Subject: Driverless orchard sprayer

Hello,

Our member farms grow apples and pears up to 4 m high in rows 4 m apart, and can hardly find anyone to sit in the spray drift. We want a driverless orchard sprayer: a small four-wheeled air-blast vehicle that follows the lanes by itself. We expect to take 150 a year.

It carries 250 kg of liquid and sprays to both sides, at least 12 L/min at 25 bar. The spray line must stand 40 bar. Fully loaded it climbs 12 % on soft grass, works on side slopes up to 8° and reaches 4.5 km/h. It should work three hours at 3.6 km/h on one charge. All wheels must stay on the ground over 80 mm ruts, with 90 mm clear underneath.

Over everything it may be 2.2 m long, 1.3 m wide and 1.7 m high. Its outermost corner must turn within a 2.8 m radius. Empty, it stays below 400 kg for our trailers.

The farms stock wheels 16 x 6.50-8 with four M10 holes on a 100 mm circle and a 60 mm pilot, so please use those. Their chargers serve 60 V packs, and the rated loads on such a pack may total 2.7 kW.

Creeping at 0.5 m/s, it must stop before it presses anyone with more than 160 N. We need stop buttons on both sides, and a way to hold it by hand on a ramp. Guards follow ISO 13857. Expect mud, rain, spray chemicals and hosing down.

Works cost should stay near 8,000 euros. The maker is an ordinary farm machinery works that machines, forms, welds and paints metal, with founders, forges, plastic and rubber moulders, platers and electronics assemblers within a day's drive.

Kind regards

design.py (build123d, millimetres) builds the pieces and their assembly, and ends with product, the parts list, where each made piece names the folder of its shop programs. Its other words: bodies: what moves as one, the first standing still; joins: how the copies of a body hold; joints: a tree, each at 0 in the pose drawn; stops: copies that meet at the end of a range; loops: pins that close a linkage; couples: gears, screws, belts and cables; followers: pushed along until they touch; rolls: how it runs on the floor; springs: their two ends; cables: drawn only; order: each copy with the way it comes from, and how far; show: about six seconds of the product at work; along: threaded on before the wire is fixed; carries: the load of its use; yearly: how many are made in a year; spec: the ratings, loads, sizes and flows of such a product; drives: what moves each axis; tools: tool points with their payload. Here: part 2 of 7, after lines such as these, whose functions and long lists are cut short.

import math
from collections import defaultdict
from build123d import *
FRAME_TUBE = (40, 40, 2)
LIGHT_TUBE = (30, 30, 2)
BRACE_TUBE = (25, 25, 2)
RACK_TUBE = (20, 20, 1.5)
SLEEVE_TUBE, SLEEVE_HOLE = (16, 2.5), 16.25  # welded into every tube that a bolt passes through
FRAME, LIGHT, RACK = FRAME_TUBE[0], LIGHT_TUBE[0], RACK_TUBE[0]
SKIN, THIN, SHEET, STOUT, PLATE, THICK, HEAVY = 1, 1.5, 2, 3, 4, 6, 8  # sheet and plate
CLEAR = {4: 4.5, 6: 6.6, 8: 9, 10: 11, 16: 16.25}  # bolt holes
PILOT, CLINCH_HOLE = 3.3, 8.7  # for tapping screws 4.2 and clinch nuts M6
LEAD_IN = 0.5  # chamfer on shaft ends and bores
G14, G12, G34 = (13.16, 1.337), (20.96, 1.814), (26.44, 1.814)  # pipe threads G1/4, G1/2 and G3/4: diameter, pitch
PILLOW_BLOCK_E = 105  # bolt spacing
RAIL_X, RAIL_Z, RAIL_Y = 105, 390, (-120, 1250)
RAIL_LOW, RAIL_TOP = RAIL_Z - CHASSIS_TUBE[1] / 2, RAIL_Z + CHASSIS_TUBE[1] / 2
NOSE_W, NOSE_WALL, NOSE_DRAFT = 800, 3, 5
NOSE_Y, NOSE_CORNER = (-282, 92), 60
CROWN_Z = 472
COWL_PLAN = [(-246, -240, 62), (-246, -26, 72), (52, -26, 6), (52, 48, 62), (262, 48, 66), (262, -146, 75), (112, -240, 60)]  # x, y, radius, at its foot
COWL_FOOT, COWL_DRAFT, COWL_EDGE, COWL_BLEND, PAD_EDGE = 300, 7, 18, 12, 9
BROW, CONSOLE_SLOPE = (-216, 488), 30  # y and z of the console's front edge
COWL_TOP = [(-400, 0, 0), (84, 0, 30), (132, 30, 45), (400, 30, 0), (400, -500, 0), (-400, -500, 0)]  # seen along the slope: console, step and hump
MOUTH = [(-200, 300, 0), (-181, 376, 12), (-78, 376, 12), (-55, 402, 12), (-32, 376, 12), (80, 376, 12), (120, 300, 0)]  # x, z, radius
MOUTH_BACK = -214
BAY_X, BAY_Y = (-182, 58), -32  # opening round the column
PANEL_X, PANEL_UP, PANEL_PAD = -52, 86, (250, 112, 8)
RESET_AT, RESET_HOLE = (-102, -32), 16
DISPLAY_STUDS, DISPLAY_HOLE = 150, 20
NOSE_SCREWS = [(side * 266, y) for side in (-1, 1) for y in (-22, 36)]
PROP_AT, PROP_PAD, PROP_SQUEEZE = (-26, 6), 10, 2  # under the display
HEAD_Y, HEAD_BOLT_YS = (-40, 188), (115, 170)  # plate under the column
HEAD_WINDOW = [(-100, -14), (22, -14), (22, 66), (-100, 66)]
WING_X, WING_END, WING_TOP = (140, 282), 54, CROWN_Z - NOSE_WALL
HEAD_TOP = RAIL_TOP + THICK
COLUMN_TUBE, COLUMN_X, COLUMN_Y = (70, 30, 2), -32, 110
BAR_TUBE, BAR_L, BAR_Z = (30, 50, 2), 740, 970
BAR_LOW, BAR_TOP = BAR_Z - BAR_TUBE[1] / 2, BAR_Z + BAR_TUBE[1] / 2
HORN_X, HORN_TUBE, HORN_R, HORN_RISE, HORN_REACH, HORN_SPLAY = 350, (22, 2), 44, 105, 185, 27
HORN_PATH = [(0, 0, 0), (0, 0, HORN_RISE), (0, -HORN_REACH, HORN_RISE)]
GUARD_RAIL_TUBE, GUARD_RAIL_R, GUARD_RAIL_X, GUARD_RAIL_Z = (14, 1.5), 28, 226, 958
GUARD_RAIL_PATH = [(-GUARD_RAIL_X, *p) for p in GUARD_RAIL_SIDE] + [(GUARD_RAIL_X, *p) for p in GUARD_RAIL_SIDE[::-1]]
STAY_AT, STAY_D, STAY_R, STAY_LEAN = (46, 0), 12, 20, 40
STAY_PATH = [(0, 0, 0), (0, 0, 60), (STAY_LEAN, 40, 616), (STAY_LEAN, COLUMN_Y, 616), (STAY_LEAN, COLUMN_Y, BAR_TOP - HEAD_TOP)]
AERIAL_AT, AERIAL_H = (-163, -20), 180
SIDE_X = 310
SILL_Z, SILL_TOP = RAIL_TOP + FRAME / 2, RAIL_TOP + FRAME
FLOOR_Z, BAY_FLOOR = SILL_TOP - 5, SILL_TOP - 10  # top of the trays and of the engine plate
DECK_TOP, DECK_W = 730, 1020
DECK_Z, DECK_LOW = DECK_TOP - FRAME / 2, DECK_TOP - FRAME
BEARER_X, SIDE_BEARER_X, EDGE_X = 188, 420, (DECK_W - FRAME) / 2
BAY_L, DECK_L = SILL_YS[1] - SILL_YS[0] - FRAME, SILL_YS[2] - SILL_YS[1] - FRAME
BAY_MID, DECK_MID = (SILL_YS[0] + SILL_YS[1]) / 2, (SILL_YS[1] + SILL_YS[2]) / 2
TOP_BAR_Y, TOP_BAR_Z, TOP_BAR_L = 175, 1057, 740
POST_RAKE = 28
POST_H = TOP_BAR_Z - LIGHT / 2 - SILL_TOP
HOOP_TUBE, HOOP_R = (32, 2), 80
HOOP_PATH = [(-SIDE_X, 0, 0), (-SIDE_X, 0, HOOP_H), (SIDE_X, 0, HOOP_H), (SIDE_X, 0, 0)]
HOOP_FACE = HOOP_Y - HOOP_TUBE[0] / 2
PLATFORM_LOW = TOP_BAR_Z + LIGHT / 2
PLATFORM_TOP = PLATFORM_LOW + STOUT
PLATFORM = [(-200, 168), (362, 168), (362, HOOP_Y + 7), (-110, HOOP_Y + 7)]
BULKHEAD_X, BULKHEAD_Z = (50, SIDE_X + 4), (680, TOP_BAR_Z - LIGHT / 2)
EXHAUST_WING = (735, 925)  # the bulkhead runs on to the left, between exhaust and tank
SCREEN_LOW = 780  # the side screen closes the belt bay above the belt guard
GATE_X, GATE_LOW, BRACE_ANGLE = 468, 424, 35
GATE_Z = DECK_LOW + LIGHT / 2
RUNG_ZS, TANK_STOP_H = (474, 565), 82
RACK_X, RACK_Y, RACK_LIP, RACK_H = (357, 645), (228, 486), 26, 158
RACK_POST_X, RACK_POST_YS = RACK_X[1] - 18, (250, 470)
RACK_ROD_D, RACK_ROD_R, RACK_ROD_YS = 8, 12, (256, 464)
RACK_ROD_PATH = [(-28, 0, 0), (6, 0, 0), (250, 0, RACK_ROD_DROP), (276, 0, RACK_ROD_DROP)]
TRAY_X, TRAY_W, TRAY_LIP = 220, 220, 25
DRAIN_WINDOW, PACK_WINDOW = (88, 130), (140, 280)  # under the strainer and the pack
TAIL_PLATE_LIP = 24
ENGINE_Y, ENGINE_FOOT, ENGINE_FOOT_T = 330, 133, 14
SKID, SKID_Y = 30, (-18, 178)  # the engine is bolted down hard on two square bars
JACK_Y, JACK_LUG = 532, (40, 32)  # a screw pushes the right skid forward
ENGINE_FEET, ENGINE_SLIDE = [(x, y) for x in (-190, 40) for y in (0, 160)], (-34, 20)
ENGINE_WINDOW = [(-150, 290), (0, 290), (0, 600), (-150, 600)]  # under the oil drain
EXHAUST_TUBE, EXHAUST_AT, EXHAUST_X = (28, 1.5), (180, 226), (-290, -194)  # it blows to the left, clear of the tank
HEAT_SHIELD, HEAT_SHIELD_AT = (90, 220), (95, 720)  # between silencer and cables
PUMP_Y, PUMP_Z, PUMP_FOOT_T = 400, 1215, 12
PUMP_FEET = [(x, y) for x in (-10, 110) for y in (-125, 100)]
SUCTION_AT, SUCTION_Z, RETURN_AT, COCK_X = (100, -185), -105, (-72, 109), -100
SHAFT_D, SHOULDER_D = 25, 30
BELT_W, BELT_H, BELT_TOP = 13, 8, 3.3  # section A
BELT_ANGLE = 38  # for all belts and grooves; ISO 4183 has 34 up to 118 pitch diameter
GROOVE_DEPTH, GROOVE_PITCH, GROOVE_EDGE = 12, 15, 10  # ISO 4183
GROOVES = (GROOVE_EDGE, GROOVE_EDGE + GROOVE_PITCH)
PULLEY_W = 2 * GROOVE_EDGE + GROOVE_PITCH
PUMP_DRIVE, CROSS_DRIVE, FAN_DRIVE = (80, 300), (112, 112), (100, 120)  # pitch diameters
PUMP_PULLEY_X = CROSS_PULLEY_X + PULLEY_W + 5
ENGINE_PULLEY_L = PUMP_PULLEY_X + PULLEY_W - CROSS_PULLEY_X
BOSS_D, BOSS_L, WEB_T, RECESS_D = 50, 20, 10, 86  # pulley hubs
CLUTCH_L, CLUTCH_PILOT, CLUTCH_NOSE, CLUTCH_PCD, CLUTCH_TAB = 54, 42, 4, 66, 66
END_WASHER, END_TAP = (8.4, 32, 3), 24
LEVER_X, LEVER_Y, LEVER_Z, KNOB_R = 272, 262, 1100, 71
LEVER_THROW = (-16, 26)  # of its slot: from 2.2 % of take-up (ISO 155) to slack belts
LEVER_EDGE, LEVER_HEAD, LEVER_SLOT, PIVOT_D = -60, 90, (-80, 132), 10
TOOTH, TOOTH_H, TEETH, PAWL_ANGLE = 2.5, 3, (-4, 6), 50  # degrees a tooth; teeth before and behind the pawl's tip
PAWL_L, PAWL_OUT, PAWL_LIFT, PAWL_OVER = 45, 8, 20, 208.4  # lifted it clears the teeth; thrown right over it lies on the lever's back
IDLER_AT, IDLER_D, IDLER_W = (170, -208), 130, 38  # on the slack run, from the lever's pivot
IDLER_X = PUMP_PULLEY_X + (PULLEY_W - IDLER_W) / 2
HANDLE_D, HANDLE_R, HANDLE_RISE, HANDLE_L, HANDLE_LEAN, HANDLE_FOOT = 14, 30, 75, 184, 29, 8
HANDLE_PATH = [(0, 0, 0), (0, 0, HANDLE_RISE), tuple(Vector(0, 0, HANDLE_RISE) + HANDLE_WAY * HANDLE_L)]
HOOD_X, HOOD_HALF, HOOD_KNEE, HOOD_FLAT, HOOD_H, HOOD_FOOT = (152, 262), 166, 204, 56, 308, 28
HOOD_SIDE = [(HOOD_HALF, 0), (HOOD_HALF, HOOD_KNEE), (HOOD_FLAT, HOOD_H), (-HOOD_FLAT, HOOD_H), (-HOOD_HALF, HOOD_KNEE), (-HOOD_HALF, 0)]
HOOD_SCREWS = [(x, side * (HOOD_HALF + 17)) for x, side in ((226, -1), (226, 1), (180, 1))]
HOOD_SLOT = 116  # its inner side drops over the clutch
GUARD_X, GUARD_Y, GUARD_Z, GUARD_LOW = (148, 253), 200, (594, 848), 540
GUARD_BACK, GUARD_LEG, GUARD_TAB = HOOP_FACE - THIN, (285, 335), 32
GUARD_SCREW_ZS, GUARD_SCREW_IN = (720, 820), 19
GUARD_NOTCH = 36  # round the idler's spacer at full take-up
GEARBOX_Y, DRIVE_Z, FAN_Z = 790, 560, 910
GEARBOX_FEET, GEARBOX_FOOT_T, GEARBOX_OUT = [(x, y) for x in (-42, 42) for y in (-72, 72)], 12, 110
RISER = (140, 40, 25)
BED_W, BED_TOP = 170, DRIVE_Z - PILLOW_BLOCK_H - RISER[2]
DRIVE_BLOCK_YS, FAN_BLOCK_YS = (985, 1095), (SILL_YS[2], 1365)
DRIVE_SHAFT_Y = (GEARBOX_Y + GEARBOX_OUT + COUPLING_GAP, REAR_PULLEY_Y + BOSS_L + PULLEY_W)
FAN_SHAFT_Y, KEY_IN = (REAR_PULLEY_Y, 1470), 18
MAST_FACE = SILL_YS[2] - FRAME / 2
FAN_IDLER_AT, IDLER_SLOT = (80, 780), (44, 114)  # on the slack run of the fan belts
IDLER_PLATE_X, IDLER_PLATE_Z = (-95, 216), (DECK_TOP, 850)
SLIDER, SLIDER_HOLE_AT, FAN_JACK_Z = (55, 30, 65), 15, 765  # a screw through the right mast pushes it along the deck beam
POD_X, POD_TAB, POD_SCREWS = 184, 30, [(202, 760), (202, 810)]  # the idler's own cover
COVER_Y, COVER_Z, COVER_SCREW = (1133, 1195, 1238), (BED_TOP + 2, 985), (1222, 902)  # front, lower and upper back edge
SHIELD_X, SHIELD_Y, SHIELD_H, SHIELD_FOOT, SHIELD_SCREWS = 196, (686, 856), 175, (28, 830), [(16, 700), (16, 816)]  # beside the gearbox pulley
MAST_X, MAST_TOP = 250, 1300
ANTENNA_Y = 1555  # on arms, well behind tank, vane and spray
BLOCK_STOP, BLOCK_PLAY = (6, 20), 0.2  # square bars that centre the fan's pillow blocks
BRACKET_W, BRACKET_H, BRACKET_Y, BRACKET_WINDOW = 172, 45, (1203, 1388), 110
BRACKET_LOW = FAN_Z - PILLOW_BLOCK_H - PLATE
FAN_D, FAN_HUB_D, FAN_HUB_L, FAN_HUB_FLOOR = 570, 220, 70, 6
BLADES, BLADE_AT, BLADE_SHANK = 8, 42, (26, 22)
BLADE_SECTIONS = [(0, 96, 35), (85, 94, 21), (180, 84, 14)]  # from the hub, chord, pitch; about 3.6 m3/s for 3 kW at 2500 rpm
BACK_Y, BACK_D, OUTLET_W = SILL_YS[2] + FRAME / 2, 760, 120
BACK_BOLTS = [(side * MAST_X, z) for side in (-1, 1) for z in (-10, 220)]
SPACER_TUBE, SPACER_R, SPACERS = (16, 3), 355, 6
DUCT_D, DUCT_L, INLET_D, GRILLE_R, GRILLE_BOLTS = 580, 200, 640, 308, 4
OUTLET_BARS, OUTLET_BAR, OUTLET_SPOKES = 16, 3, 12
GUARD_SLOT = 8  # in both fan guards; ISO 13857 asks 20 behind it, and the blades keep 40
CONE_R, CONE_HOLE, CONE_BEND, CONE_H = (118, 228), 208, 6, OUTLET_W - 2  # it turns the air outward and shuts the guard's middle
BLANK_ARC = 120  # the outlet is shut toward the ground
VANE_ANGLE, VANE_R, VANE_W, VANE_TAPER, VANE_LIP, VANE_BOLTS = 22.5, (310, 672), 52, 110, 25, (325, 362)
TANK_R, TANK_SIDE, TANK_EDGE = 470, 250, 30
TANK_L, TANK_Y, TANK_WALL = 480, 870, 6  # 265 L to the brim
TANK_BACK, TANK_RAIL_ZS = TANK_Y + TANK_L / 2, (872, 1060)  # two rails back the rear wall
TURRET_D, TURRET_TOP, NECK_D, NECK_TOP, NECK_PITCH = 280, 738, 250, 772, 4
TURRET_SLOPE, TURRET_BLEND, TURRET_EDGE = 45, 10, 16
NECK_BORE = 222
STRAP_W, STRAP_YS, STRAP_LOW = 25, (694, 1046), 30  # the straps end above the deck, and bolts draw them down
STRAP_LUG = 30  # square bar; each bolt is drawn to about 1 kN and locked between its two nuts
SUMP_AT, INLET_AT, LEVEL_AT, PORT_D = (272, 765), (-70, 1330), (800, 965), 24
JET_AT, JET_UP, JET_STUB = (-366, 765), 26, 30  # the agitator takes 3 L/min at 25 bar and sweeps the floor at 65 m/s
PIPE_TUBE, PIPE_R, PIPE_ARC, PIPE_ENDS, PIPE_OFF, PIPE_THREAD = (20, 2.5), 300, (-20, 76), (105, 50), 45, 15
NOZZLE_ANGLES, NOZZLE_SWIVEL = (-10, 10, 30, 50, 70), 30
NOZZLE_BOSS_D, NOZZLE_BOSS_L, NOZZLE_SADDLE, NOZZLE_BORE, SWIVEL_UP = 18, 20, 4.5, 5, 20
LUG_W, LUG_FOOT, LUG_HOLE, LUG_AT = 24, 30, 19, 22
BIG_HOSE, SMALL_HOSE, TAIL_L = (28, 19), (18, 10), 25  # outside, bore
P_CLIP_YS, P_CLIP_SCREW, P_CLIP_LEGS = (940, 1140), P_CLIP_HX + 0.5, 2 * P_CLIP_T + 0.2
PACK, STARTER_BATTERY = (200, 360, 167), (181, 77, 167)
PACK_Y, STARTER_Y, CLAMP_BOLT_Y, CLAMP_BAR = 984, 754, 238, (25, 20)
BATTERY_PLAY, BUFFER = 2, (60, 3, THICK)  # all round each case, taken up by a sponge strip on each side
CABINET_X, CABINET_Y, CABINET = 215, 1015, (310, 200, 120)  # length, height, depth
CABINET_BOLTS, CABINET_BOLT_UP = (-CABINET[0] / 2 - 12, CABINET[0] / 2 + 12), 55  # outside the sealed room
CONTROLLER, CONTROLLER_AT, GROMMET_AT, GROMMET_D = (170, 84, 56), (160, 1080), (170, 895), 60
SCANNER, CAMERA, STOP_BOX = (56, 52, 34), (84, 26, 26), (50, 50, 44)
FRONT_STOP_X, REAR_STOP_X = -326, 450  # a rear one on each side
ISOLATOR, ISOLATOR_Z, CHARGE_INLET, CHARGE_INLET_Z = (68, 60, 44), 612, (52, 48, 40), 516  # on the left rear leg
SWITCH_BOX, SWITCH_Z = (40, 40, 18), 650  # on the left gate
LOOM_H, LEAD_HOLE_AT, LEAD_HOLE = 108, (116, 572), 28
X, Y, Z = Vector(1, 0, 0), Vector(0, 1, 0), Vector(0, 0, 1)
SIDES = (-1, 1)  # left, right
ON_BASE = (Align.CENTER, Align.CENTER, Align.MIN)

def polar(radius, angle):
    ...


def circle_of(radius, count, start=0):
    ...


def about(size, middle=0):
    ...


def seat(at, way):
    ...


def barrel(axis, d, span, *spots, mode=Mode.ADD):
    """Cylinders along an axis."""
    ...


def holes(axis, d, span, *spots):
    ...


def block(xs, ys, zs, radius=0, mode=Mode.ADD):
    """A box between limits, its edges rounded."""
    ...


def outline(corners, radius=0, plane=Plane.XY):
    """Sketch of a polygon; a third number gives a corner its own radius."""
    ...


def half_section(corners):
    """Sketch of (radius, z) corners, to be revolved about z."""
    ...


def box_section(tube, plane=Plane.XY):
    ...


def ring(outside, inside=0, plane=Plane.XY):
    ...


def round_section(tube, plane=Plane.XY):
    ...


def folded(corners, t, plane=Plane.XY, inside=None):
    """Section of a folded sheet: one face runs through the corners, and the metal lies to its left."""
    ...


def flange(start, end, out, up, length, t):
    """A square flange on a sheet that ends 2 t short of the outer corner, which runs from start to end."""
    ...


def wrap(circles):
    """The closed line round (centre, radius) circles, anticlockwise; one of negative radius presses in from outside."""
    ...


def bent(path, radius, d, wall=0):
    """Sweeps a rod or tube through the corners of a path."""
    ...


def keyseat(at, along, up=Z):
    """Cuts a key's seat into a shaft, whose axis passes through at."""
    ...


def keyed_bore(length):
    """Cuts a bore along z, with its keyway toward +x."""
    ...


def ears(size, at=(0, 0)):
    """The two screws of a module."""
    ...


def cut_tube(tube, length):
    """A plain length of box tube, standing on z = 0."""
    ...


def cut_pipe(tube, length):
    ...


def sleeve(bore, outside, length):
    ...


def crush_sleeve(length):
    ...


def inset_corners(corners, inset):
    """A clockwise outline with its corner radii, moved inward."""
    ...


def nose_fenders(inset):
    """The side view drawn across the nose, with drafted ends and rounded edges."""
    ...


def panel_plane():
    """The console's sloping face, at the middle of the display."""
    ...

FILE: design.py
def nose_cowl(inset):
    """Console and hump: drafted walls under one stepped slope."""
    with BuildPart() as cowl:
        extrude(outline(inset_corners(COWL_PLAN, inset), plane=Plane.XY.offset(COWL_FOOT)), 380, taper=COWL_DRAFT)
        extrude(outline(inset_corners(COWL_TOP, inset), plane=Plane((0, *BROW), X, -panel_plane().y_dir)), 500, both=True, mode=Mode.INTERSECT)
        top = [e for f in cowl.faces() if f.normal_at().Z > 0.4 for e in f.edges()]
        fillet([e for e in top if sum(e.is_same(other) for other in top) == 1], COWL_EDGE - inset)
    return cowl.part


def nose_form(inset=0):
    """Panel, cowl and fenders as one solid; inset gives the face inside the wall."""
    width, length, height = PANEL_PAD
    with BuildPart() as form:
        with BuildSketch(panel_plane().offset(-height - inset)):
            RectangleRounded(width + 4 * height - 0.8 * inset, length + 4 * height - 0.8 * inset, 30)
        extrude(amount=2 * height, taper=45)
        fillet(form.faces().sort_by(Axis((0, 0, 0), panel_plane().z_dir))[-1].edges(), PAD_EDGE - inset)
        split(bisect_by=panel_plane().offset(-inset - 1))
        add(nose_cowl(inset))
        add(nose_fenders(inset))
        fillet(form.edges(Select.NEW), COWL_BLEND + inset)
    return form.part


def nose_plan():
    """The trim line, seen from above."""
    half, (front, back) = NOSE_W / 2, NOSE_Y
    return outline([(-half, front), (half, front), (half, back), (BAY_X[1], back, 4), (BAY_X[1], BAY_Y, 12),
                    (BAY_X[0], BAY_Y, 12), (BAY_X[0], back, 12), (-half, back)], NOSE_CORNER)


def make_nose():
    with BuildPart() as nose:
        add(nose_form())
        add(nose_form(NOSE_WALL), mode=Mode.SUBTRACT)
        extrude(Plane.XY.offset(COWL_FOOT) * nose_plan(), CROWN_Z, mode=Mode.INTERSECT)
        extrude(outline(MOUTH, plane=Plane.XZ.offset(-MOUTH_BACK)), 100, mode=Mode.SUBTRACT)
        holes(Z, CLEAR[6], about(20, CROWN_Z), *NOSE_SCREWS)
        with BuildSketch(panel_plane()):
            Circle(DISPLAY_HOLE / 2)
            with GridLocations(DISPLAY_STUDS, 0, 2, 1):
                Circle(CLEAR[6] / 2)
            with Locations(RESET_AT):
                Circle(RESET_HOLE / 2)
        extrude(amount=2 * PANEL_PAD[2], mode=Mode.SUBTRACT)
    return nose.part


def prop_plane():
    """The top of the prop that carries the console."""
    under = panel_plane().offset(PANEL_PAD[2] - NOSE_WALL - PROP_PAD + PROP_SQUEEZE)
    return under.shift_origin(under.from_local_coords(PROP_AT))


def make_nose_prop():
    length = (prop_plane().origin.Z - RAIL_TOP) / prop_plane().z_dir.Z
    with BuildPart() as prop:
        extrude(box_section(RACK_TUBE), -length - RACK)
        split(bisect_by=Plane(origin=(0, 0, -length), z_dir=Z.rotate(Axis.X, -CONSOLE_SLOPE)))
    return prop.part


# ================================================================ handlebar
def make_head_plate():
    (inner, outer), rise = WING_X, WING_TOP - HEAD_TOP
    with BuildPart() as plate:
        wings = [(-outer, rise), (-inner, rise), (-inner, 0), (inner, 0), (inner, rise), (outer, rise)]
        extrude(folded(wings, THICK, Plane.XZ.offset(-HEAD_Y[0])), WING_END - HEAD_Y[0], dir=Y)
        tail = inner - 2 * THICK - 2
        extrude(outline([(-tail, WING_END), (tail, WING_END), (tail, HEAD_Y[1], 10), (-tail, HEAD_Y[1], 10)]), THICK)
        extrude(outline(HEAD_WINDOW, 15), THICK, mode=Mode.SUBTRACT)
        holes(Z, CLEAR[10], (0, THICK), *[(side * RAIL_X, y) for side in SIDES for y in HEAD_BOLT_YS])
        holes(Z, CLEAR[8], (rise, rise + THICK), AERIAL_AT)
        holes(Z, 6, (rise, rise + THICK), *NOSE_SCREWS)
    return plate.part


def make_column():
    return cut_tube(COLUMN_TUBE, BAR_LOW - HEAD_TOP)


def make_handlebar():
    with BuildPart() as bar:
        extrude(box_section(BAR_TUBE, Plane.YZ), BAR_L / 2, both=True)
        holes(Z, HORN_TUBE[0] + 0.25, (0, BAR_TUBE[1]), (-HORN_X, 0), (HORN_X, 0))
    return bar.part


def make_horn():
    with BuildPart() as horn:
        bent(HORN_PATH, HORN_R, *HORN_TUBE)
    return horn.part


def make_guard_rail():
    with BuildPart() as rail:
        bent(GUARD_RAIL_PATH, GUARD_RAIL_R, *GUARD_RAIL_TUBE)
    return rail.part


def make_stay():
    with BuildPart() as stay:
        bent(STAY_PATH, STAY_R, STAY_D)
    return stay.part


# ================================================================ red frame
def make_sill():
    with BuildPart() as sill:
        extrude(box_section(FRAME_TUBE, Plane.YZ), SIDE_X + FRAME / 2, both=True)
        holes(Z, SLEEVE_HOLE, about(FRAME), (-RAIL_X, 0), (RAIL_X, 0))
    return sill.part


def make_frame_sleeve():
    return crush_sleeve(FRAME)


def make_side_sill():
    return cut_tube(FRAME_TUBE, BAY_L)


def make_leg():
    return cut_tube(FRAME_TUBE, DECK_LOW - SILL_TOP)


def make_switch_leg():
    with BuildPart() as leg:
        add(make_leg())
        holes(X, PILOT, (-FRAME, 0), *[(0, z - SILL_TOP + dz) for size, z in ((ISOLATOR, ISOLATOR_Z), (CHARGE_INLET, CHARGE_INLET_Z)) for dz, _ in ears(size)])
    return leg.part


def make_front_deck_beam():
    with BuildPart() as beam:
        extrude(box_section(FRAME_TUBE, Plane.YZ), DECK_W / 2, both=True)
    return beam.part


def make_rear_deck_beam():
    with BuildPart() as beam:
        extrude(box_section(FRAME_TUBE, Plane.YZ), DECK_W / 2, both=True)
        holes(Z, PILOT, (0, FRAME), *[spot for s in SIDES for spot in ears(STOP_BOX, (s * REAR_STOP_X, 0))])
    return beam.part


def make_bearer():
    with BuildPart() as bearer:
        extrude(box_section(FRAME_TUBE, Plane.XZ), DECK_L / 2, both=True)
    return bearer.part


def make_side_bearer():
    with BuildPart() as bearer:
        add(make_bearer())
        holes(Z, PILOT, (-FRAME, 0), *[(0, y - DECK_MID) for y in P_CLIP_YS])
    return bearer.part


def make_slat():
    return cut_tube(RACK_TUBE, 2 * BEARER_X - FRAME)


def make_hoop_rail():
    return cut_tube(RACK_TUBE, 2 * SIDE_X - HOOP_TUBE[0])


def make_tank_rail():
    return cut_tube(RACK_TUBE, 2 * MAST_X + RACK)


def make_tank_rail_arm():
    return cut_tube(RACK_TUBE, MAST_FACE - TANK_BACK - RACK)


def make_deck_edge():
    with BuildPart() as edge:
        extrude(box_section(FRAME_TUBE, Plane.XZ), DECK_L / 2, both=True)
        holes(Z, SLEEVE_HOLE, about(FRAME), *[(0, y - DECK_MID) for y in STRAP_YS])
    return edge.part


def make_post():
    length = POST_H / math.cos(math.radians(POST_RAKE))
    level = Z.rotate(Axis.X, -POST_RAKE)
    with BuildPart() as post:
        extrude(box_section(LIGHT_TUBE, Plane.XY.offset(LIGHT)), -length - 2 * LIGHT)
        split(bisect_by=Plane(origin=(0, 0, 0), z_dir=level), keep=Keep.BOTTOM)
        split(bisect_by=Plane(origin=(0, 0, -length), z_dir=level))
    return post.part


def make_top_bar():
    with BuildPart() as bar:
        extrude(box_section(LIGHT_TUBE, Plane.YZ), TOP_BAR_L / 2, both=True)
        holes(Z, PILOT, (0, LIGHT), *ears(STOP_BOX, (FRONT_STOP_X, 0)))
    return bar.part


def make_hoop():
    with BuildPart() as hoop:
        bent(HOOP_PATH, HOOP_R, *HOOP_TUBE)
    return hoop.part


def make_joist():
    return cut_tube(LIGHT_TUBE, HOOP_FACE - TOP_BAR_Y - LIGHT / 2)


def make_platform():
    """Its origin lies under the pump's crank."""
    with BuildPart() as plate:
        with BuildSketch():
            add(outline([(x, y - PUMP_Y) for x, y in PLATFORM], 6))
            with Locations((PUMP_PULLEY_X + PULLEY_W / 2, -10)):
                RectangleRounded(PULLEY_W + 2 * BELT_W, 2 * HOOD_HALF - 40, 6, mode=Mode.SUBTRACT)  # a belt passes beside the pulley
            with Locations((LEVER_X + HEAVY / 2 + 1, LEVER_Y + sum(LEVER_SLOT) / 2 - PUMP_Y)):
                RectangleRounded(HEAVY + 4, LEVER_SLOT[1] - LEVER_SLOT[0], 2, mode=Mode.SUBTRACT)  # tension lever
        extrude(amount=STOUT)
        holes(Z, BIG_HOSE[0] + 10, (0, STOUT), SUCTION_AT)
        holes(Z, LEAD_HOLE, (0, STOUT), (LEAD_HOLE_AT[0], LEAD_HOLE_AT[1] - PUMP_Y))
        holes(Z, CLEAR[8], (0, STOUT), *PUMP_FEET)
        holes(Z, CLINCH_HOLE, (0, STOUT), *HOOD_SCREWS)
    return plate.part


def make_bulkhead():
    (left, right), (low, top), (wing_low, wing_top) = BULKHEAD_X, BULKHEAD_Z, EXHAUST_WING
    with BuildPart() as sheet:
        extrude(outline([(left, low), (right, low), (right, top), (left, top), (left, wing_top), (-right, wing_top), (-right, wing_low), (left, wing_low)], 6, Plane.XZ), THIN)
        holes(Y, CLEAR[6], (-THIN, 0), *[(GUARD_X[1] + GUARD_SCREW_IN, z) for z in GUARD_SCREW_ZS])
    return sheet.part


def make_side_screen():
    """It runs from the back of the raked post to the bulkhead."""
    rake, top = math.radians(POST_RAKE), BULKHEAD_Z[1]
    front = TOP_BAR_Y + LIGHT / 2 / math.cos(rake)
    with BuildPart() as sheet:
        extrude(outline([(front, PLATFORM_LOW), (front, top), (front + (top - SCREEN_LOW) * math.tan(rake), SCREEN_LOW), (GUARD_BACK, SCREEN_LOW), (GUARD_BACK, PLATFORM_LOW)],
                        plane=Plane.YZ), SKIN)
    return sheet.part


def make_tail_plate():
    """It closes the fan belts' cover from behind."""
    half = BED_W / 2
    with BuildPart() as sheet:
        extrude(folded([(half, -TAIL_PLATE_LIP), (half, 0), (-half, 0), (-half, -TAIL_PLATE_LIP)], THIN), DECK_LOW - BED_TOP)
    return sheet.part


def make_belt_wall():
    """It closes the fan belts' right side under the idler."""
    with BuildPart() as sheet:
        extrude(folded([(BEARER_X, DECK_LOW), (BED_W / 2, DECK_LOW), (BED_W / 2, BED_TOP - 10)], THIN, Plane.XZ), MAST_FACE - COVER_Y[0] - SHEET)
    return sheet.part


def make_idler_plate():
    (left, right), (low, top) = IDLER_PLATE_X, IDLER_PLATE_Z
    step = BEARER_X - FRAME / 2 - 2
    with BuildPart() as plate:
        with BuildSketch(Plane.XZ):
            add(outline([(left, low - 14), (step, low - 14), (step, low + 1), (right, low + 1), (right, top), (left, top)], 4))
            with Locations((sum(IDLER_SLOT) / 2, FAN_IDLER_AT[1])):
                SlotCenterToCenter(IDLER_SLOT[1] - IDLER_SLOT[0], CLEAR[10], mode=Mode.SUBTRACT)
        extrude(amount=STOUT)
        holes(Y, CLINCH_HOLE, (-STOUT, 0), *POD_SCREWS)
    return plate.part


def make_engine_plate():
    (forward, back), bolt = ENGINE_SLIDE, CLEAR[10]
    with BuildPart() as plate:
        with BuildSketch():
            RectangleRounded(2 * SIDE_X - FRAME, BAY_L, 12)
            add(outline([(x, y - BAY_MID) for x, y in ENGINE_WINDOW], 30), mode=Mode.SUBTRACT)
            with Locations(*[(x, y + ENGINE_Y - BAY_MID + (forward + back) / 2) for x, y in ENGINE_FEET]):
                SlotOverall(back - forward + bolt, bolt, rotation=90, mode=Mode.SUBTRACT)  # the engine slides to tighten the cross belts
            with Locations((GUARD_X[1] - GUARD_SCREW_IN, sum(GUARD_LEG) / 2 - BAY_MID)):
                Circle(CLEAR[6] / 2, mode=Mode.SUBTRACT)
        extrude(amount=PLATE)
    return plate.part


def make_engine_bearer():
    return cut_tube(RACK_TUBE, BAY_L)


def make_engine_skid():
    with BuildPart() as skid:
        block(about(SKID), SKID_Y, (0, SKID))
        holes(Z, CLEAR[10], (0, SKID), *[(0, y) for _, y in ENGINE_FEET[:2]])
    return skid.part


def make_jack_lug():
    half, height = JACK_LUG[0] / 2, JACK_LUG[1]
    with BuildPart() as lug:
        extrude(outline([(-half, 0), (half, 0), (half, height, 8), (-half, height, 8)], plane=Plane.XZ), HEAVY, dir=Y)
        holes(Y, 10, (0, HEAVY), (0, SKID / 2))  # M10
    return lug.part


def make_exhaust_pipe():
    return cut_pipe(EXHAUST_TUBE, EXHAUST_X[1] - EXHAUST_X[0])


def make_heat_shield():
    with BuildPart() as sheet:
        with BuildSketch(Plane.YZ):
            RectangleRounded(*HEAT_SHIELD, 6, align=(Align.MAX, Align.MIN))
        extrude(amount=THIN)
    return sheet.part


def tray(bolt, spots, window, window_at):
    half = TRAY_W / 2
    with BuildPart() as sheet:
        extrude(folded([(half, -TRAY_LIP), (half, 0), (-half, 0), (-half, -TRAY_LIP)], SHEET, Plane.XZ), DECK_L / 2, both=True)
        holes(Z, CLEAR[bolt], (-SHEET, 0), *spots)
        with BuildSketch():
            with Locations(window_at):
                RectangleRounded(*window, 30)
        extrude(amount=-SHEET, mode=Mode.SUBTRACT)
    return sheet.part


def make_battery_tray():
    return tray(8, [(0, side * CLAMP_BOLT_Y) for side in SIDES], PACK_WINDOW, (0, PACK_Y - DECK_MID))


def make_cabinet_tray():
    with BuildPart() as sheet:
        add(tray(6, [(CABINET_X + CABINET_BOLT_UP - TRAY_X, CABINET_Y + u - DECK_MID) for u in CABINET_BOLTS],
                 DRAIN_WINDOW, (SUMP_AT[0] - TRAY_X, SUMP_AT[1] - DECK_MID)))
        holes(Z, PILOT, (-SHEET, 0), *[(CONTROLLER_AT[0] - TRAY_X, CONTROLLER_AT[1] + u - DECK_MID) for u, _ in ears(CONTROLLER)])
        holes(Z, CLEAR[6], (-SHEET, 0), *[(SHIELD_X + x - TRAY_X, y - DECK_MID) for x, y in SHIELD_SCREWS])
        holes(Z, GROMMET_D, (-SHEET, 0), (GROMMET_AT[0] - TRAY_X, GROMMET_AT[1] - DECK_MID))
    return sheet.part


def make_drive_bed():
    half, height = BED_W / 2, BED_TOP - SILL_TOP
    with BuildPart() as bed:
        extrude(folded([(half, -height), (half, 0), (-half, 0), (-half, -height)], STOUT, Plane.XZ), DECK_L / 2 + FRAME - 8, both=True)
        holes(Z, CLEAR[8], (-STOUT, 0), *[(x, y + GEARBOX_Y - DECK_MID) for x, y in GEARBOX_FEET])
        holes(Z, CLEAR[10], (-STOUT, 0), *[(x, y - DECK_MID) for x in about(PILLOW_BLOCK_E) for y in DRIVE_BLOCK_YS])
    return bed.part


def make_mast():
    with BuildPart() as mast:
        extrude(box_section(FRAME_TUBE), MAST_TOP - DECK_TOP)
        holes(Y, SLEEVE_HOLE, about(FRAME), *[(0, FAN_Z + z - DECK_TOP) for _, z in BACK_BOLTS[:2]])
    return mast.part


def make_right_mast():
    with BuildPart() as mast:
        add(make_mast())
        holes(X, SLEEVE_HOLE, about(FRAME), (0, FAN_JACK_Z - DECK_TOP))
    return mast.part


def make_antenna_arm():
    return cut_tube(RACK_TUBE, ANTENNA_Y - BACK_Y - 6)


def make_mast_cap():
    with BuildPart() as cap:
        with BuildSketch():
            RectangleRounded(FRAME, FRAME, 3)
        extrude(amount=THICK)
        holes(Z, 8, (0, THICK))  # M8 for the antenna
    return cap.part


def make_fan_beam():
    with BuildPart() as beam:
        extrude(box_section(FRAME_TUBE, Plane.YZ), MAST_X - FRAME / 2, both=True)
        holes(Z, SLEEVE_HOLE, about(FRAME), *[(x, 0) for x in about(PILLOW_BLOCK_E)])
    return beam.part


def make_fan_bracket():
    half = BRACKET_W / 2
    with BuildPart() as bracket:
        extrude(folded([(-half, BRACKET_H), (-half, 0), (half, 0), (half, BRACKET_H)], PLATE, Plane.XZ), BRACKET_Y[1] - BRACKET_Y[0], dir=Y)
        holes(Z, CLEAR[10], (0, PLATE), *[(x, y - BRACKET_Y[0]) for x in about(PILLOW_BLOCK_E) for y in FAN_BLOCK_YS])
        holes(X, CLINCH_HOLE, about(BRACKET_W), (COVER_SCREW[0] - BRACKET_Y[0], COVER_SCREW[1] - BRACKET_LOW))
    return bracket.part


def make_block_stop():
    with BuildPart() as stop:
        Box(*BLOCK_STOP, BLOCK_STOP[0], align=ON_BASE)
    return stop.part


def mitred_tube(length):
    """A light tube that ends in a mitre at its origin."""
    with BuildPart() as tube:
        extrude(box_section(LIGHT_TUBE, Plane.XY.offset(-length)), length + LIGHT)
        split(bisect_by=Plane(origin=(0, 0, 0), z_dir=Y + Z), keep=Keep.BOTTOM)
    return tube.part


def make_gate_post():
    with BuildPart() as post:
        add(mitred_tube(GATE_Z - GATE_LOW))
        holes(X, PILOT, (-LIGHT, 0), *[(0, SWITCH_Z - GATE_Z + z) for z, _ in ears(SWITCH_BOX)])
    return post.part


def make_gate_rail():
    return mitred_tube(BAY_L + FRAME / 2)


def make_gate_brace():
    length = (GATE_X - SIDE_X - FRAME / 2) / math.sin(math.radians(BRACE_ANGLE))
    with BuildPart() as brace:
        extrude(box_section(BRACE_TUBE, Plane.XZ.offset(LIGHT)), length + 2 * LIGHT, dir=Y)
        split(bisect_by=Plane(origin=(0, 0, 0), z_dir=Y.rotate(Axis.Z, -BRACE_ANGLE)))
        split(bisect_by=Plane(origin=(0, length, 0), z_dir=X.rotate(Axis.Z, -BRACE_ANGLE)))
    return brace.part


def make_gate_stile():
    return cut_tube(RACK_TUBE, DECK_LOW - GATE_LOW)


def make_rung():
    return cut_tube(RACK_TUBE, EDGE_X - RACK / 2 - SIDE_X - FRAME / 2)


def make_tank_stop():
    return cut_tube(RACK_TUBE, TANK_STOP_H)


def make_rack_shelf():
    width, length, bend = RACK_X[1] - RACK_X[0], RACK_Y[1] - RACK_Y[0], 2 * SHEET
    with BuildPart() as shelf:
        block((0, width - bend), (bend, length), (-SHEET, 0))
        flange((0, 0, 0), (width - bend - SHEET, 0, 0), -Y, -Z, RACK_LIP, SHEET)
        flange((width, bend + SHEET, 0), (width, length, 0), X, -Z, RACK_LIP, SHEET)
    return shelf.part


def make_rack_post():
    return cut_tube(RACK_TUBE, RACK_H - RACK)


def make_rack_rail():
    return cut_tube(RACK_TUBE, RACK_POST_YS[1] - RACK_POST_YS[0] + RACK)


def make_rack_rod():
    with BuildPart() as rod:
        bent(RACK_ROD_PATH, RACK_ROD_R, RACK_ROD_D)
    return rod.part


# ================================================================ belt drive
def grooves(pitch_d, start):
    """Cuts the two V-grooves of a rim that begins at z = start."""
    top = pitch_d / 2 + BELT_TOP
    floor = BELT_W / 2 - GROOVE_DEPTH * math.tan(math.radians(BELT_ANGLE / 2))
    for z in (start + g for g in GROOVES):
        revolve(half_section([(top + 1, z - BELT_W / 2), (top, z - BELT_W / 2), (top - GROOVE_DEPTH, z - floor), (top - GROOVE_DEPTH, z + floor),
                              (top, z + BELT_W / 2), (top + 1, z + BELT_W / 2)]), Axis.Z, mode=Mode.SUBTRACT)


def make_engine_pulley():
    with BuildPart() as pulley:
        barrel(Z, CROSS_DRIVE[0] + 2 * BELT_TOP, (0, PULLEY_W))
        barrel(Z, PUMP_DRIVE[0] + 2 * BELT_TOP, (PULLEY_W, ENGINE_PULLEY_L))
        grooves(CROSS_DRIVE[0], 0)
        grooves(PUMP_DRIVE[0], ENGINE_PULLEY_L - PULLEY_W)
        keyed_bore(ENGINE_PULLEY_L)
    return pulley.part


def make_gearbox_pulley():
    with BuildPart() as pulley:
        extrude(ring(CROSS_DRIVE[1] + 2 * BELT_TOP, CLUTCH_PILOT), PULLEY_W)
        grooves(CROSS_DRIVE[1], 0)
        holes(Z, RECESS_D, (WEB_T, PULLEY_W))
        holes(Z, CLEAR[6], (0, WEB_T), *circle_of(CLUTCH_PCD / 2, 4, 45))
    return pulley.part


def bossed_pulley(pitch_d):
    with BuildPart() as pulley:
        barrel(Z, BOSS_D, (0, BOSS_L))
        barrel(Z, pitch_d + 2 * BELT_TOP, (BOSS_L, BOSS_L + PULLEY_W))
        grooves(pitch_d, BOSS_L)
        keyed_bore(BOSS_L + PULLEY_W)
        holes(Y, 8, (0, BOSS_D), (0, BOSS_L / 2))  # M8 set screw
    return pulley.part


def make_drive_pulley():
    return bossed_pulley(FAN_DRIVE[0])


def make_fan_pulley():
    return bossed_pulley(FAN_DRIVE[1])


def keyed_shaft(length):
    with BuildPart() as shaft:
        barrel(X, SHAFT_D, (0, length))  # bright bar h7
        chamfer(shaft.edges().filter_by(GeomType.CIRCLE), LEAD_IN)
        for x in (KEY_IN, length - KEY_IN):
            keyseat((x, 0, 0), X)
    return shaft.part


def make_drive_shaft():
    return keyed_shaft(DRIVE_SHAFT_Y[1] - DRIVE_SHAFT_Y[0])


def make_fan_shaft():
    length = FAN_SHAFT_Y[1] - FAN_SHAFT_Y[0]
    with BuildPart() as shaft:
        add(keyed_shaft(length))
        holes(X, 8, (length - END_TAP, length))  # M8 end bolt
    return shaft.part


def make_riser():
    with BuildPart() as riser:
        Box(*RISER, align=ON_BASE)
        holes(Z, CLEAR[10], (0, RISER[2]), *[(x, 0) for x in about(PILLOW_BLOCK_E)])
    return riser.part


PAWL_AT = tuple(Vector(LEVER_HEAD - TOOTH_H + PAWL_OUT, PAWL_L).rotate(Axis.Z, PAWL_ANGLE))[:2]


def make_lever_stand():
    foot, (y, z) = PLATFORM_TOP - LEVER_Z, PAWL_AT
    with BuildPart() as stand:
        extrude(outline([(-24, foot), (50, foot), (y + 14, z + 14, 10), (y - 14, z + 14, 10), (-16, KNOB_R + 10, 10)], plane=Plane.YZ), -HEAVY)
        holes(X, 8, (-HEAVY, 0), (0, 0), (0, KNOB_R), PAWL_AT)  # M8 for pivot, knob and pawl
    return stand.part


def make_tension_lever():
    """Its rim is a ratchet: the pawl takes the belts' push, and the knob clamps the lever against shaking."""
    angles = [PAWL_ANGLE + k * TOOTH for k in range(TEETH[0], TEETH[1] + 1)]
    teeth = [polar(r, angle) for angle in angles for r in (LEVER_HEAD, LEVER_HEAD - TOOTH_H)]
    with BuildPart() as lever:
        with BuildSketch(Plane.YZ):
            make_face(wrap([((0, 0), 28), (IDLER_AT, 18)]).edges())
            add(outline([(LEVER_EDGE, -4, 8), (20, -4), polar(LEVER_HEAD - TOOTH_H, angles[0] - 2 * TOOTH), *teeth, polar(LEVER_HEAD - TOOTH_H, 80),
                         (-8, LEVER_HEAD - TOOTH_H), (LEVER_EDGE, LEVER_HEAD - 12, 8)]))
            SlotArc(Edge.make_circle(KNOB_R, start_angle=90 - LEVER_THROW[1], end_angle=90 - LEVER_THROW[0]), 8.4, mode=Mode.SUBTRACT)
        extrude(amount=HEAVY)
        holes(X, PIVOT_D + 0.1, (0, HEAVY))
        holes(X, CLEAR[10], (0, HEAVY), IDLER_AT)
    return lever.part


def make_pawl():
    """Its weight and the load both draw it into the teeth. Its origin is its pivot; y points away from the lever."""
    tip = 0.3 - PAWL_OUT
    with BuildPart() as pawl:
        extrude(outline([(tip, -PAWL_L), (24, -PAWL_L, 3), (24, 9 - PAWL_L, 3), (11, 12 - PAWL_L, 4), (12, 12, 10), (-12, 12, 10), (-12, -7, 10),
                         (tip + 5.5, -21, 8), (tip + 5.5, 5 - PAWL_L)], plane=Plane.YZ), HEAVY)
        holes(X, PIVOT_D + 0.1, (0, HEAVY))
    return pawl.part


def make_lever_handle():
    with BuildPart() as handle:
        bent(HANDLE_PATH, HANDLE_R, HANDLE_D)
    return handle.part


def make_idler_spacer():
    return cut_pipe(SLEEVE_TUBE, LEVER_X - IDLER_X - IDLER_W)


def make_idler_slider():
    length, depth, height = SLIDER
    with BuildPart() as slider:
        block((-SLIDER_HOLE_AT, length - SLIDER_HOLE_AT), (0, depth), (0, height))
        holes(Y, 10, (0, depth), (0, FAN_IDLER_AT[1] - DECK_TOP))  # M10 for the idler
    return slider.part


def make_hood():
    toe = HOOD_HALF + HOOD_FOOT
    with BuildPart() as hood:
        band = [(toe, THIN), (HOOD_HALF, THIN), *HOOD_SIDE[1:-1], (-HOOD_HALF, THIN), (-toe, THIN)]
        extrude(folded(band, THIN, Plane.YZ), HOOD_X[1] - HOOD_X[0])
        holes(Z, CLEAR[6], (0, THIN), *[(x - HOOD_X[0], y) for x, y in HOOD_SCREWS])
    return hood.part

def make_hood_side():
    with BuildPart() as side:
        extrude(outline(HOOD_SIDE, 2 * THIN, Plane.YZ), SKIN)
    return side.part


def make_hood_inner_side():
    with BuildPart() as side:
        add(make_hood_side())
        with BuildSketch(Plane.YZ):
            SlotCenterToCenter(2 * (PUMP_Z - PLATFORM_TOP), HOOD_SLOT, rotation=90)
        extrude(amount=SKIN, mode=Mode.SUBTRACT)
    return side.part


def make_hood_apron():
    """It stands on the platform and fills the hood's slot under the clutch."""
    half, axis = HOOD_SLOT / 2 - 8, PUMP_Z - PLATFORM_TOP
    with BuildPart() as apron:
        extrude(outline([(-half, 0), (half, 0), (half, axis - 40, 2), (-half, axis - 40, 2)], plane=Plane.YZ), SHEET)
        holes(X, HOOD_SLOT, (0, SHEET), (0, axis))
    return apron.part


def make_belt_guard():
    """Its origin lies on the engine plate, under the front outer corner."""
    length, bend = GUARD_BACK - GUARD_Y, 2 * THIN
    low, front, top, back = (z - BAY_FLOOR for z in (GUARD_LOW, *GUARD_Z, GUARD_SCREW_ZS[0] - 20))
    leg = [y - GUARD_Y for y in GUARD_LEG]
    notch = Vector(LEVER_Y - GUARD_Y, LEVER_Z - BAY_FLOOR) + Vector(IDLER_AT).rotate(Axis.Z, LEVER_THROW[0])
    with BuildPart() as guard:
        extrude(outline([(bend, top), (bend, front), (leg[0], low, 8), (leg[0], bend), (leg[1], bend), (leg[1], low, 8),
                         (length - GUARD_TAB, low, 8), (length - bend, back), (length - bend, top)], plane=Plane.YZ), -THIN)
        flange((0, 0, front), (0, 0, top), -Y, -X, GUARD_X[1] - GUARD_X[0], THIN)
        flange((-THIN, length, back), (-THIN, length, top), Y, X, GUARD_TAB, THIN)
        flange((0, leg[0], 0), (0, leg[1], 0), -Z, -X, GUARD_TAB, THIN)
        holes(Y, CLEAR[6], (length - THIN, length), *[(GUARD_SCREW_IN, z - BAY_FLOOR) for z in GUARD_SCREW_ZS])
        holes(Z, CLEAR[6], (0, THIN), (-GUARD_SCREW_IN, sum(leg) / 2))
        holes(X, GUARD_NOTCH, (-THIN, 0), (notch.X, notch.Y))
    return guard.part


def make_fan_belt_cover():
    """It drops over both pulleys, and hangs on the fan's bracket. Its front runs out over the idler."""
    half, (front, waist, back), (low, top) = BRACKET_W / 2 + THIN, COVER_Y, COVER_Z
    edge, pod_top = half - 3 * THIN, IDLER_PLATE_Z[1] + THIN
    with BuildPart() as cover:
        extrude(folded([(-half, back), (-half, front), (half, front), (half, back)], THIN, Plane.XY.offset(low)), top - low - 2 * THIN)
        flange((2.5 * THIN - half, front, top), (half - 2.5 * THIN, front, top), Z, Y, back - front, THIN)
        block(about(2 * half), (waist, back), (low, BRACKET_LOW + 1), mode=Mode.SUBTRACT)
        block((edge, half), (front, back), (low, pod_top + 3), mode=Mode.SUBTRACT)
        step = BEARER_X - FRAME / 2 - 2
        extrude(outline([(edge, low), (half, low), (half, DECK_LOW), (step, DECK_LOW), (step, DECK_TOP + 2), (POD_X + THIN, DECK_TOP + 2), (POD_X + THIN, pod_top, 3), (edge, pod_top)],
                        plane=Plane.XZ.offset(-front)), THIN, dir=Y)
        with BuildSketch(Plane.XZ.offset(-front)):
            with Locations((0, low)):
                SlotCenterToCenter(2 * (DRIVE_Z - low), SHAFT_D + 8, rotation=90)
        extrude(amount=-THIN, mode=Mode.SUBTRACT)
        holes(X, CLEAR[6], about(2 * half), COVER_SCREW)
    return cover.part


def make_idler_cover():
    """It comes off to the right, and lets a spanner at the idler's bolt."""
    x, front, back, low, top = POD_X, COVER_Y[0] + SHEET, MAST_FACE - STOUT, DECK_TOP + 2, IDLER_PLATE_Z[1] + THIN
    with BuildPart() as cover:
        extrude(folded([(x + THIN, low), (x + THIN, top), (BRACKET_W / 2, top)], THIN, Plane.XZ.offset(-front)), back - front - 2 * THIN, dir=Y)
        flange((x, back, low), (x, back, top - 6 * THIN), Y, X, POD_TAB, THIN)
        holes(Y, CLEAR[6], (back - THIN, back), *POD_SCREWS)
    return cover.part


def make_pulley_shield():
    (front, back), (foot, foot_end), bend = SHIELD_Y, SHIELD_FOOT, 2 * THIN
    with BuildPart() as shield:
        extrude(outline([(front, bend), (back, bend), (back, SHIELD_H, 20), (front, SHIELD_H, 20)], plane=Plane.YZ), THIN)
        flange((0, front, 0), (0, foot_end, 0), -Z, X, foot, THIN)
        holes(Z, CLEAR[6], (0, THIN), *SHIELD_SCREWS)
    return shield.part


# ================================================================ fan
def make_fan_hub():
    """The end bolt draws the floor of its bore against the shaft's end."""
    r, boss, end = FAN_HUB_D / 2, BOSS_D / 2, FAN_HUB_L + FAN_HUB_FLOOR
    (near, far), clamp = about(BLADE_SHANK[0] + 6, BLADE_AT), r - BLADE_SHANK[1] - 3
    with BuildPart() as hub:
        revolve(half_section([(0, 0), (boss, 0), (boss, BLADE_AT - 3, 6), (clamp, BLADE_AT - 3), (clamp, near), (r - 3, near), (r - 3, 8), (r, 8), (r, end), (r - 3, end), (r - 3, far),
                              (clamp, far), (clamp, BLADE_AT + 3), (boss, BLADE_AT + 3, 6), (boss, end), (0, end)]), Axis.Z)
        with Locations(*[seat((x, y, BLADE_AT), (x, y, 0)) for x, y in circle_of(r - BLADE_SHANK[1], BLADES)]):
            Cylinder(BLADE_SHANK[0] / 2, 2 * BLADE_SHANK[1], align=ON_BASE, mode=Mode.SUBTRACT)
        keyed_bore(FAN_HUB_L)
        holes(Z, CLEAR[8], (FAN_HUB_L, end))
    return hub.part


def make_fan_blade():
    """A twisted aerofoil along y; its origin lies on the hub's rim."""
    with BuildPart() as blade:
        for out, chord, pitch in BLADE_SECTIONS:
            with BuildSketch(Plane.XZ.offset(-out).rotated((0, -pitch, 0))):
                with BuildLine():
                    tail, nose = -chord / 2, chord / 2
                    ThreePointArc((tail, -5), (0, 5), (nose, -3))
                    ThreePointArc((nose, -3), (nose + 1, -4.8), (nose - 0.5, -6))
                    ThreePointArc((nose - 0.5, -6), (0, -3), (tail, -6))
                    Line((tail, -6), (tail, -5))
                make_face()
        loft()
        barrel(Y, BLADE_SHANK[0], (-BLADE_SHANK[1], 4))
        barrel(Z, FAN_D, about(FAN_D), (0, -FAN_HUB_D / 2), mode=Mode.INTERSECT)
    return blade.part


def pipe_end(which, along):
    """A frame on the spray pipe's lower (0) or upper (1) straight: z runs toward its end, x toward the fan's axis."""
    x, z = polar(1, PIPE_ARC[which])
    out = Vector(x, 0, z)
    way = Vector(-z, 0, x) * (1 if which else -1)
    return Plane(origin=out * PIPE_R + way * along, x_dir=-out, z_dir=way)


LUG_BOLTS = [(side * p.X, p.Z) for side in SIDES for k in (0, 1) for p in [pipe_end(k, LUG_AT).from_local_coords((-PIPE_TUBE[0] / 2 - LUG_HOLE, 0, 0))]]
VANE_SPOTS = [polar(r, 90 - VANE_ANGLE) for r in VANE_BOLTS]


def make_back_plate():
    with BuildPart() as plate:
        with BuildSketch(Plane.XZ):
            Circle(BACK_D / 2)
            with Locations((0, BRACKET_LOW - FAN_Z - 25)):
                RectangleRounded(BRACKET_W + 6, BRACKET_WINDOW, 4, align=(Align.CENTER, Align.MIN), mode=Mode.SUBTRACT)
        extrude(amount=STOUT, dir=Y)
        holes(Y, CLEAR[10], (0, STOUT), *BACK_BOLTS)
        holes(Y, CLEAR[8], (0, STOUT), *circle_of(SPACER_R, SPACERS))
        holes(Y, CLEAR[6], (0, STOUT), *LUG_BOLTS, *VANE_SPOTS)
    return plate.part


def air_cone_profile():
    """Its inside, from the small end to the rim."""
    return [(CONE_HOLE / 2, 0), (CONE_R[0], 0), (CONE_R[1], CONE_H - THIN)]


def make_air_cone():
    with BuildPart() as cone:
        revolve(folded(air_cone_profile()[::-1], THIN, Plane.XZ, CONE_BEND), Axis.Z)
    return cone.part


def make_outlet_blank():
    r = DUCT_D / 2
    with BuildPart() as blank:
        revolve(half_section([(r, 0), (r + SKIN, 0), (r + SKIN, CONE_H), (r, CONE_H)]), Axis.Z, BLANK_ARC)
    return blank.part


def make_duct_spacer():
    return cut_pipe(SPACER_TUBE, OUTLET_W)


def make_outlet_ring():
    pitch = OUTLET_BAR + GUARD_SLOT
    with BuildPart() as plate:
        with BuildSketch(Plane.XZ):
            add(ring(BACK_D, DUCT_D))
            for k in range(1, OUTLET_BARS + 1):
                add(ring(DUCT_D - 2 * (k * pitch - OUTLET_BAR), DUCT_D - 2 * k * pitch))
            with PolarLocations((DUCT_D - OUTLET_BARS * pitch + OUTLET_BAR) / 2, OUTLET_SPOKES):
                Rectangle(OUTLET_BARS * pitch, OUTLET_BAR + 1)
        extrude(amount=SHEET, dir=Y)
        holes(Y, CLEAR[8], (0, SHEET), *circle_of(SPACER_R, SPACERS))
    return plate.part


def make_duct():
    return sleeve(DUCT_D, DUCT_D + 2 * SKIN, DUCT_L)


def make_inlet_ring():
    with BuildPart() as plate:
        extrude(ring(INLET_D, DUCT_D, Plane.XZ), SHEET, dir=Y)
        holes(Y, CLEAR[6], (0, SHEET), *circle_of(GRILLE_R, GRILLE_BOLTS, 45))
    return plate.part


def make_vane():
    length, half, bend = VANE_R[1] - VANE_R[0], VANE_W / 2, 2 * SHEET
    with BuildPart() as vane:
        extrude(outline([(-half, 0, 5), (half - bend, 0), (half - bend, length - VANE_TAPER), (3, length, 2), (-3, length, 2),
                         (-half, length - VANE_TAPER, 80)], plane=Plane.XZ), SHEET)
        flange((half, 0, 0), (half, 0, length - VANE_TAPER), X, -Y, VANE_LIP, SHEET)
        holes(Y, CLEAR[6], (-SHEET, 0), *[(0, r - VANE_R[0]) for r in VANE_BOLTS])
    return vane.part


# ================================================================ tank and spray line
def tank_form(inset=0):
    """The tank as a solid; inset gives the room inside."""
    r = TANK_R - inset
    with BuildPart() as form:
        with BuildSketch(Plane.XZ):
            with BuildLine():
                Polyline((-r, TANK_SIDE), (-r, inset), (r, inset), (r, TANK_SIDE))
                ThreePointArc((r, TANK_SIDE), (0, TANK_SIDE + r), (-r, TANK_SIDE))
            make_face()
        extrude(amount=TANK_L / 2 - inset, both=True)
        fillet([e for e in form.edges() if abs(e.center().Z - TANK_SIDE) > 1], TANK_EDGE - inset)
        slope, drop = math.radians(TURRET_SLOPE), 80
        rim = TURRET_D / 2 - inset * math.tan(slope / 2)
        top = TURRET_TOP - inset
        revolve(half_section([(0, top), (rim, top), (rim + drop / math.tan(slope), top - drop), (0, top - drop)]), Axis.Z)
        fillet(form.edges(Select.NEW), TURRET_BLEND + inset)
        fillet(form.edges().sort_by(Axis.Z)[-1], TURRET_EDGE - inset)
    return form.part


def make_tank():
    with BuildPart() as tank:
        add(tank_form())
        add(tank_form(TANK_WALL), mode=Mode.SUBTRACT)
        holes(Z, NECK_BORE, (TURRET_TOP - TANK_WALL, TURRET_TOP))
        holes(Z, PORT_D, (0, TANK_WALL), *[(x, y - TANK_Y) for x, y in (SUMP_AT, JET_AT)])
        holes(Y, PORT_D, (-TANK_L / 2, 0), (INLET_AT[0], INLET_AT[1] - DECK_TOP))
        holes(X, PORT_D, (0, TANK_R), (LEVEL_AT[0] - TANK_Y, LEVEL_AT[1] - DECK_TOP))
    return tank.part


def make_strap():
    outer = TANK_R + THIN
    with BuildPart() as strap:
        with BuildSketch(Plane.XZ):
            with BuildLine():
                for r in (TANK_R, outer):
                    ThreePointArc((r, TANK_SIDE), (0, TANK_SIDE + r), (-r, TANK_SIDE))
                for s in SIDES:
                    Polyline((s * TANK_R, TANK_SIDE), (s * TANK_R, STRAP_LOW), (s * outer, STRAP_LOW), (s * outer, TANK_SIDE))
            make_face()
        extrude(amount=STRAP_W / 2, both=True)
    return strap.part


STRAP_LUG_X = TANK_R + THIN + STRAP_LUG / 2


def make_strap_lug():
    with BuildPart() as lug:
        Box(STRAP_LUG, STRAP_W, STRAP_LUG)
        holes(Z, CLEAR[10], about(STRAP_LUG), (EDGE_X - STRAP_LUG_X, 0))
    return lug.part


def make_spray_pipe():
    with BuildPart() as pipe:
        with BuildLine() as line:
            lower = Line(pipe_end(0, PIPE_ENDS[0]).origin, pipe_end(0, 0).origin)
            TangentArc(lower @ 1, pipe_end(1, 0).origin, tangent=lower % 1)
            Line(pipe_end(1, 0).origin, pipe_end(1, PIPE_ENDS[1]).origin)
        sweep(round_section(PIPE_TUBE, pipe_end(0, PIPE_ENDS[0])), line.wire())
        with Locations(*[Rot(0, 90 - angle, 0) * Pos(0, 0, PIPE_R) for angle in NOZZLE_ANGLES]):
            Cylinder(NOZZLE_BORE / 2, PIPE_TUBE[0], align=ON_BASE, mode=Mode.SUBTRACT)
    return pipe.part


def make_nozzle_boss():
    """Its saddle lies on the pipe; its origin is on the pipe's crown."""
    with BuildPart() as boss:
        barrel(Z, NOZZLE_BOSS_D, (-NOZZLE_SADDLE, NOZZLE_BOSS_L))
        holes(X, PIPE_TUBE[0], about(2 * NOZZLE_BOSS_D), (0, -PIPE_TUBE[0] / 2))
        holes(Z, NOZZLE_BORE, (-NOZZLE_SADDLE, NOZZLE_BOSS_L))
        holes(Z, G14[0], (4, NOZZLE_BOSS_L))  # G1/4
    return boss.part


def make_pipe_cap():
    with BuildPart() as cap:
        extrude(ring(PIPE_TUBE[0]), SHEET)
    return cap.part


def make_pipe_lug():
    with BuildPart() as lug:
        extrude(folded([(0, PIPE_OFF + 10), (0, 0), (LUG_FOOT, 0)], SHEET, Plane.XZ), LUG_W / 2, both=True)
        holes(Z, CLEAR[6], (0, SHEET), (LUG_HOLE, 0))
    return lug.part


# ================================================================ electrics
def make_battery_fence():
    with BuildPart() as fence:
        with BuildSketch():
            RectangleRounded(TRAY_W - 4, 2 * CLAMP_BOLT_Y + 24, 6)
            for size, y in ((PACK, PACK_Y), (STARTER_BATTERY, STARTER_Y)):
                with Locations((0, y - DECK_MID)):
                    RectangleRounded(size[0] + 2 * BATTERY_PLAY, size[1] + 2 * BATTERY_PLAY, 3, mode=Mode.SUBTRACT)
        extrude(amount=THICK)
        holes(Z, CLEAR[8], (0, THICK), (0, -CLAMP_BOLT_Y), (0, CLAMP_BOLT_Y))
    return fence.part


def make_battery_clamp():
    with BuildPart() as bar:
        Box(CLAMP_BAR[0], 2 * CLAMP_BOLT_Y + 30, CLAMP_BAR[1], align=ON_BASE)
        holes(Z, CLEAR[8], (0, CLAMP_BAR[1]), (0, -CLAMP_BOLT_Y), (0, CLAMP_BOLT_Y))
    return bar.part
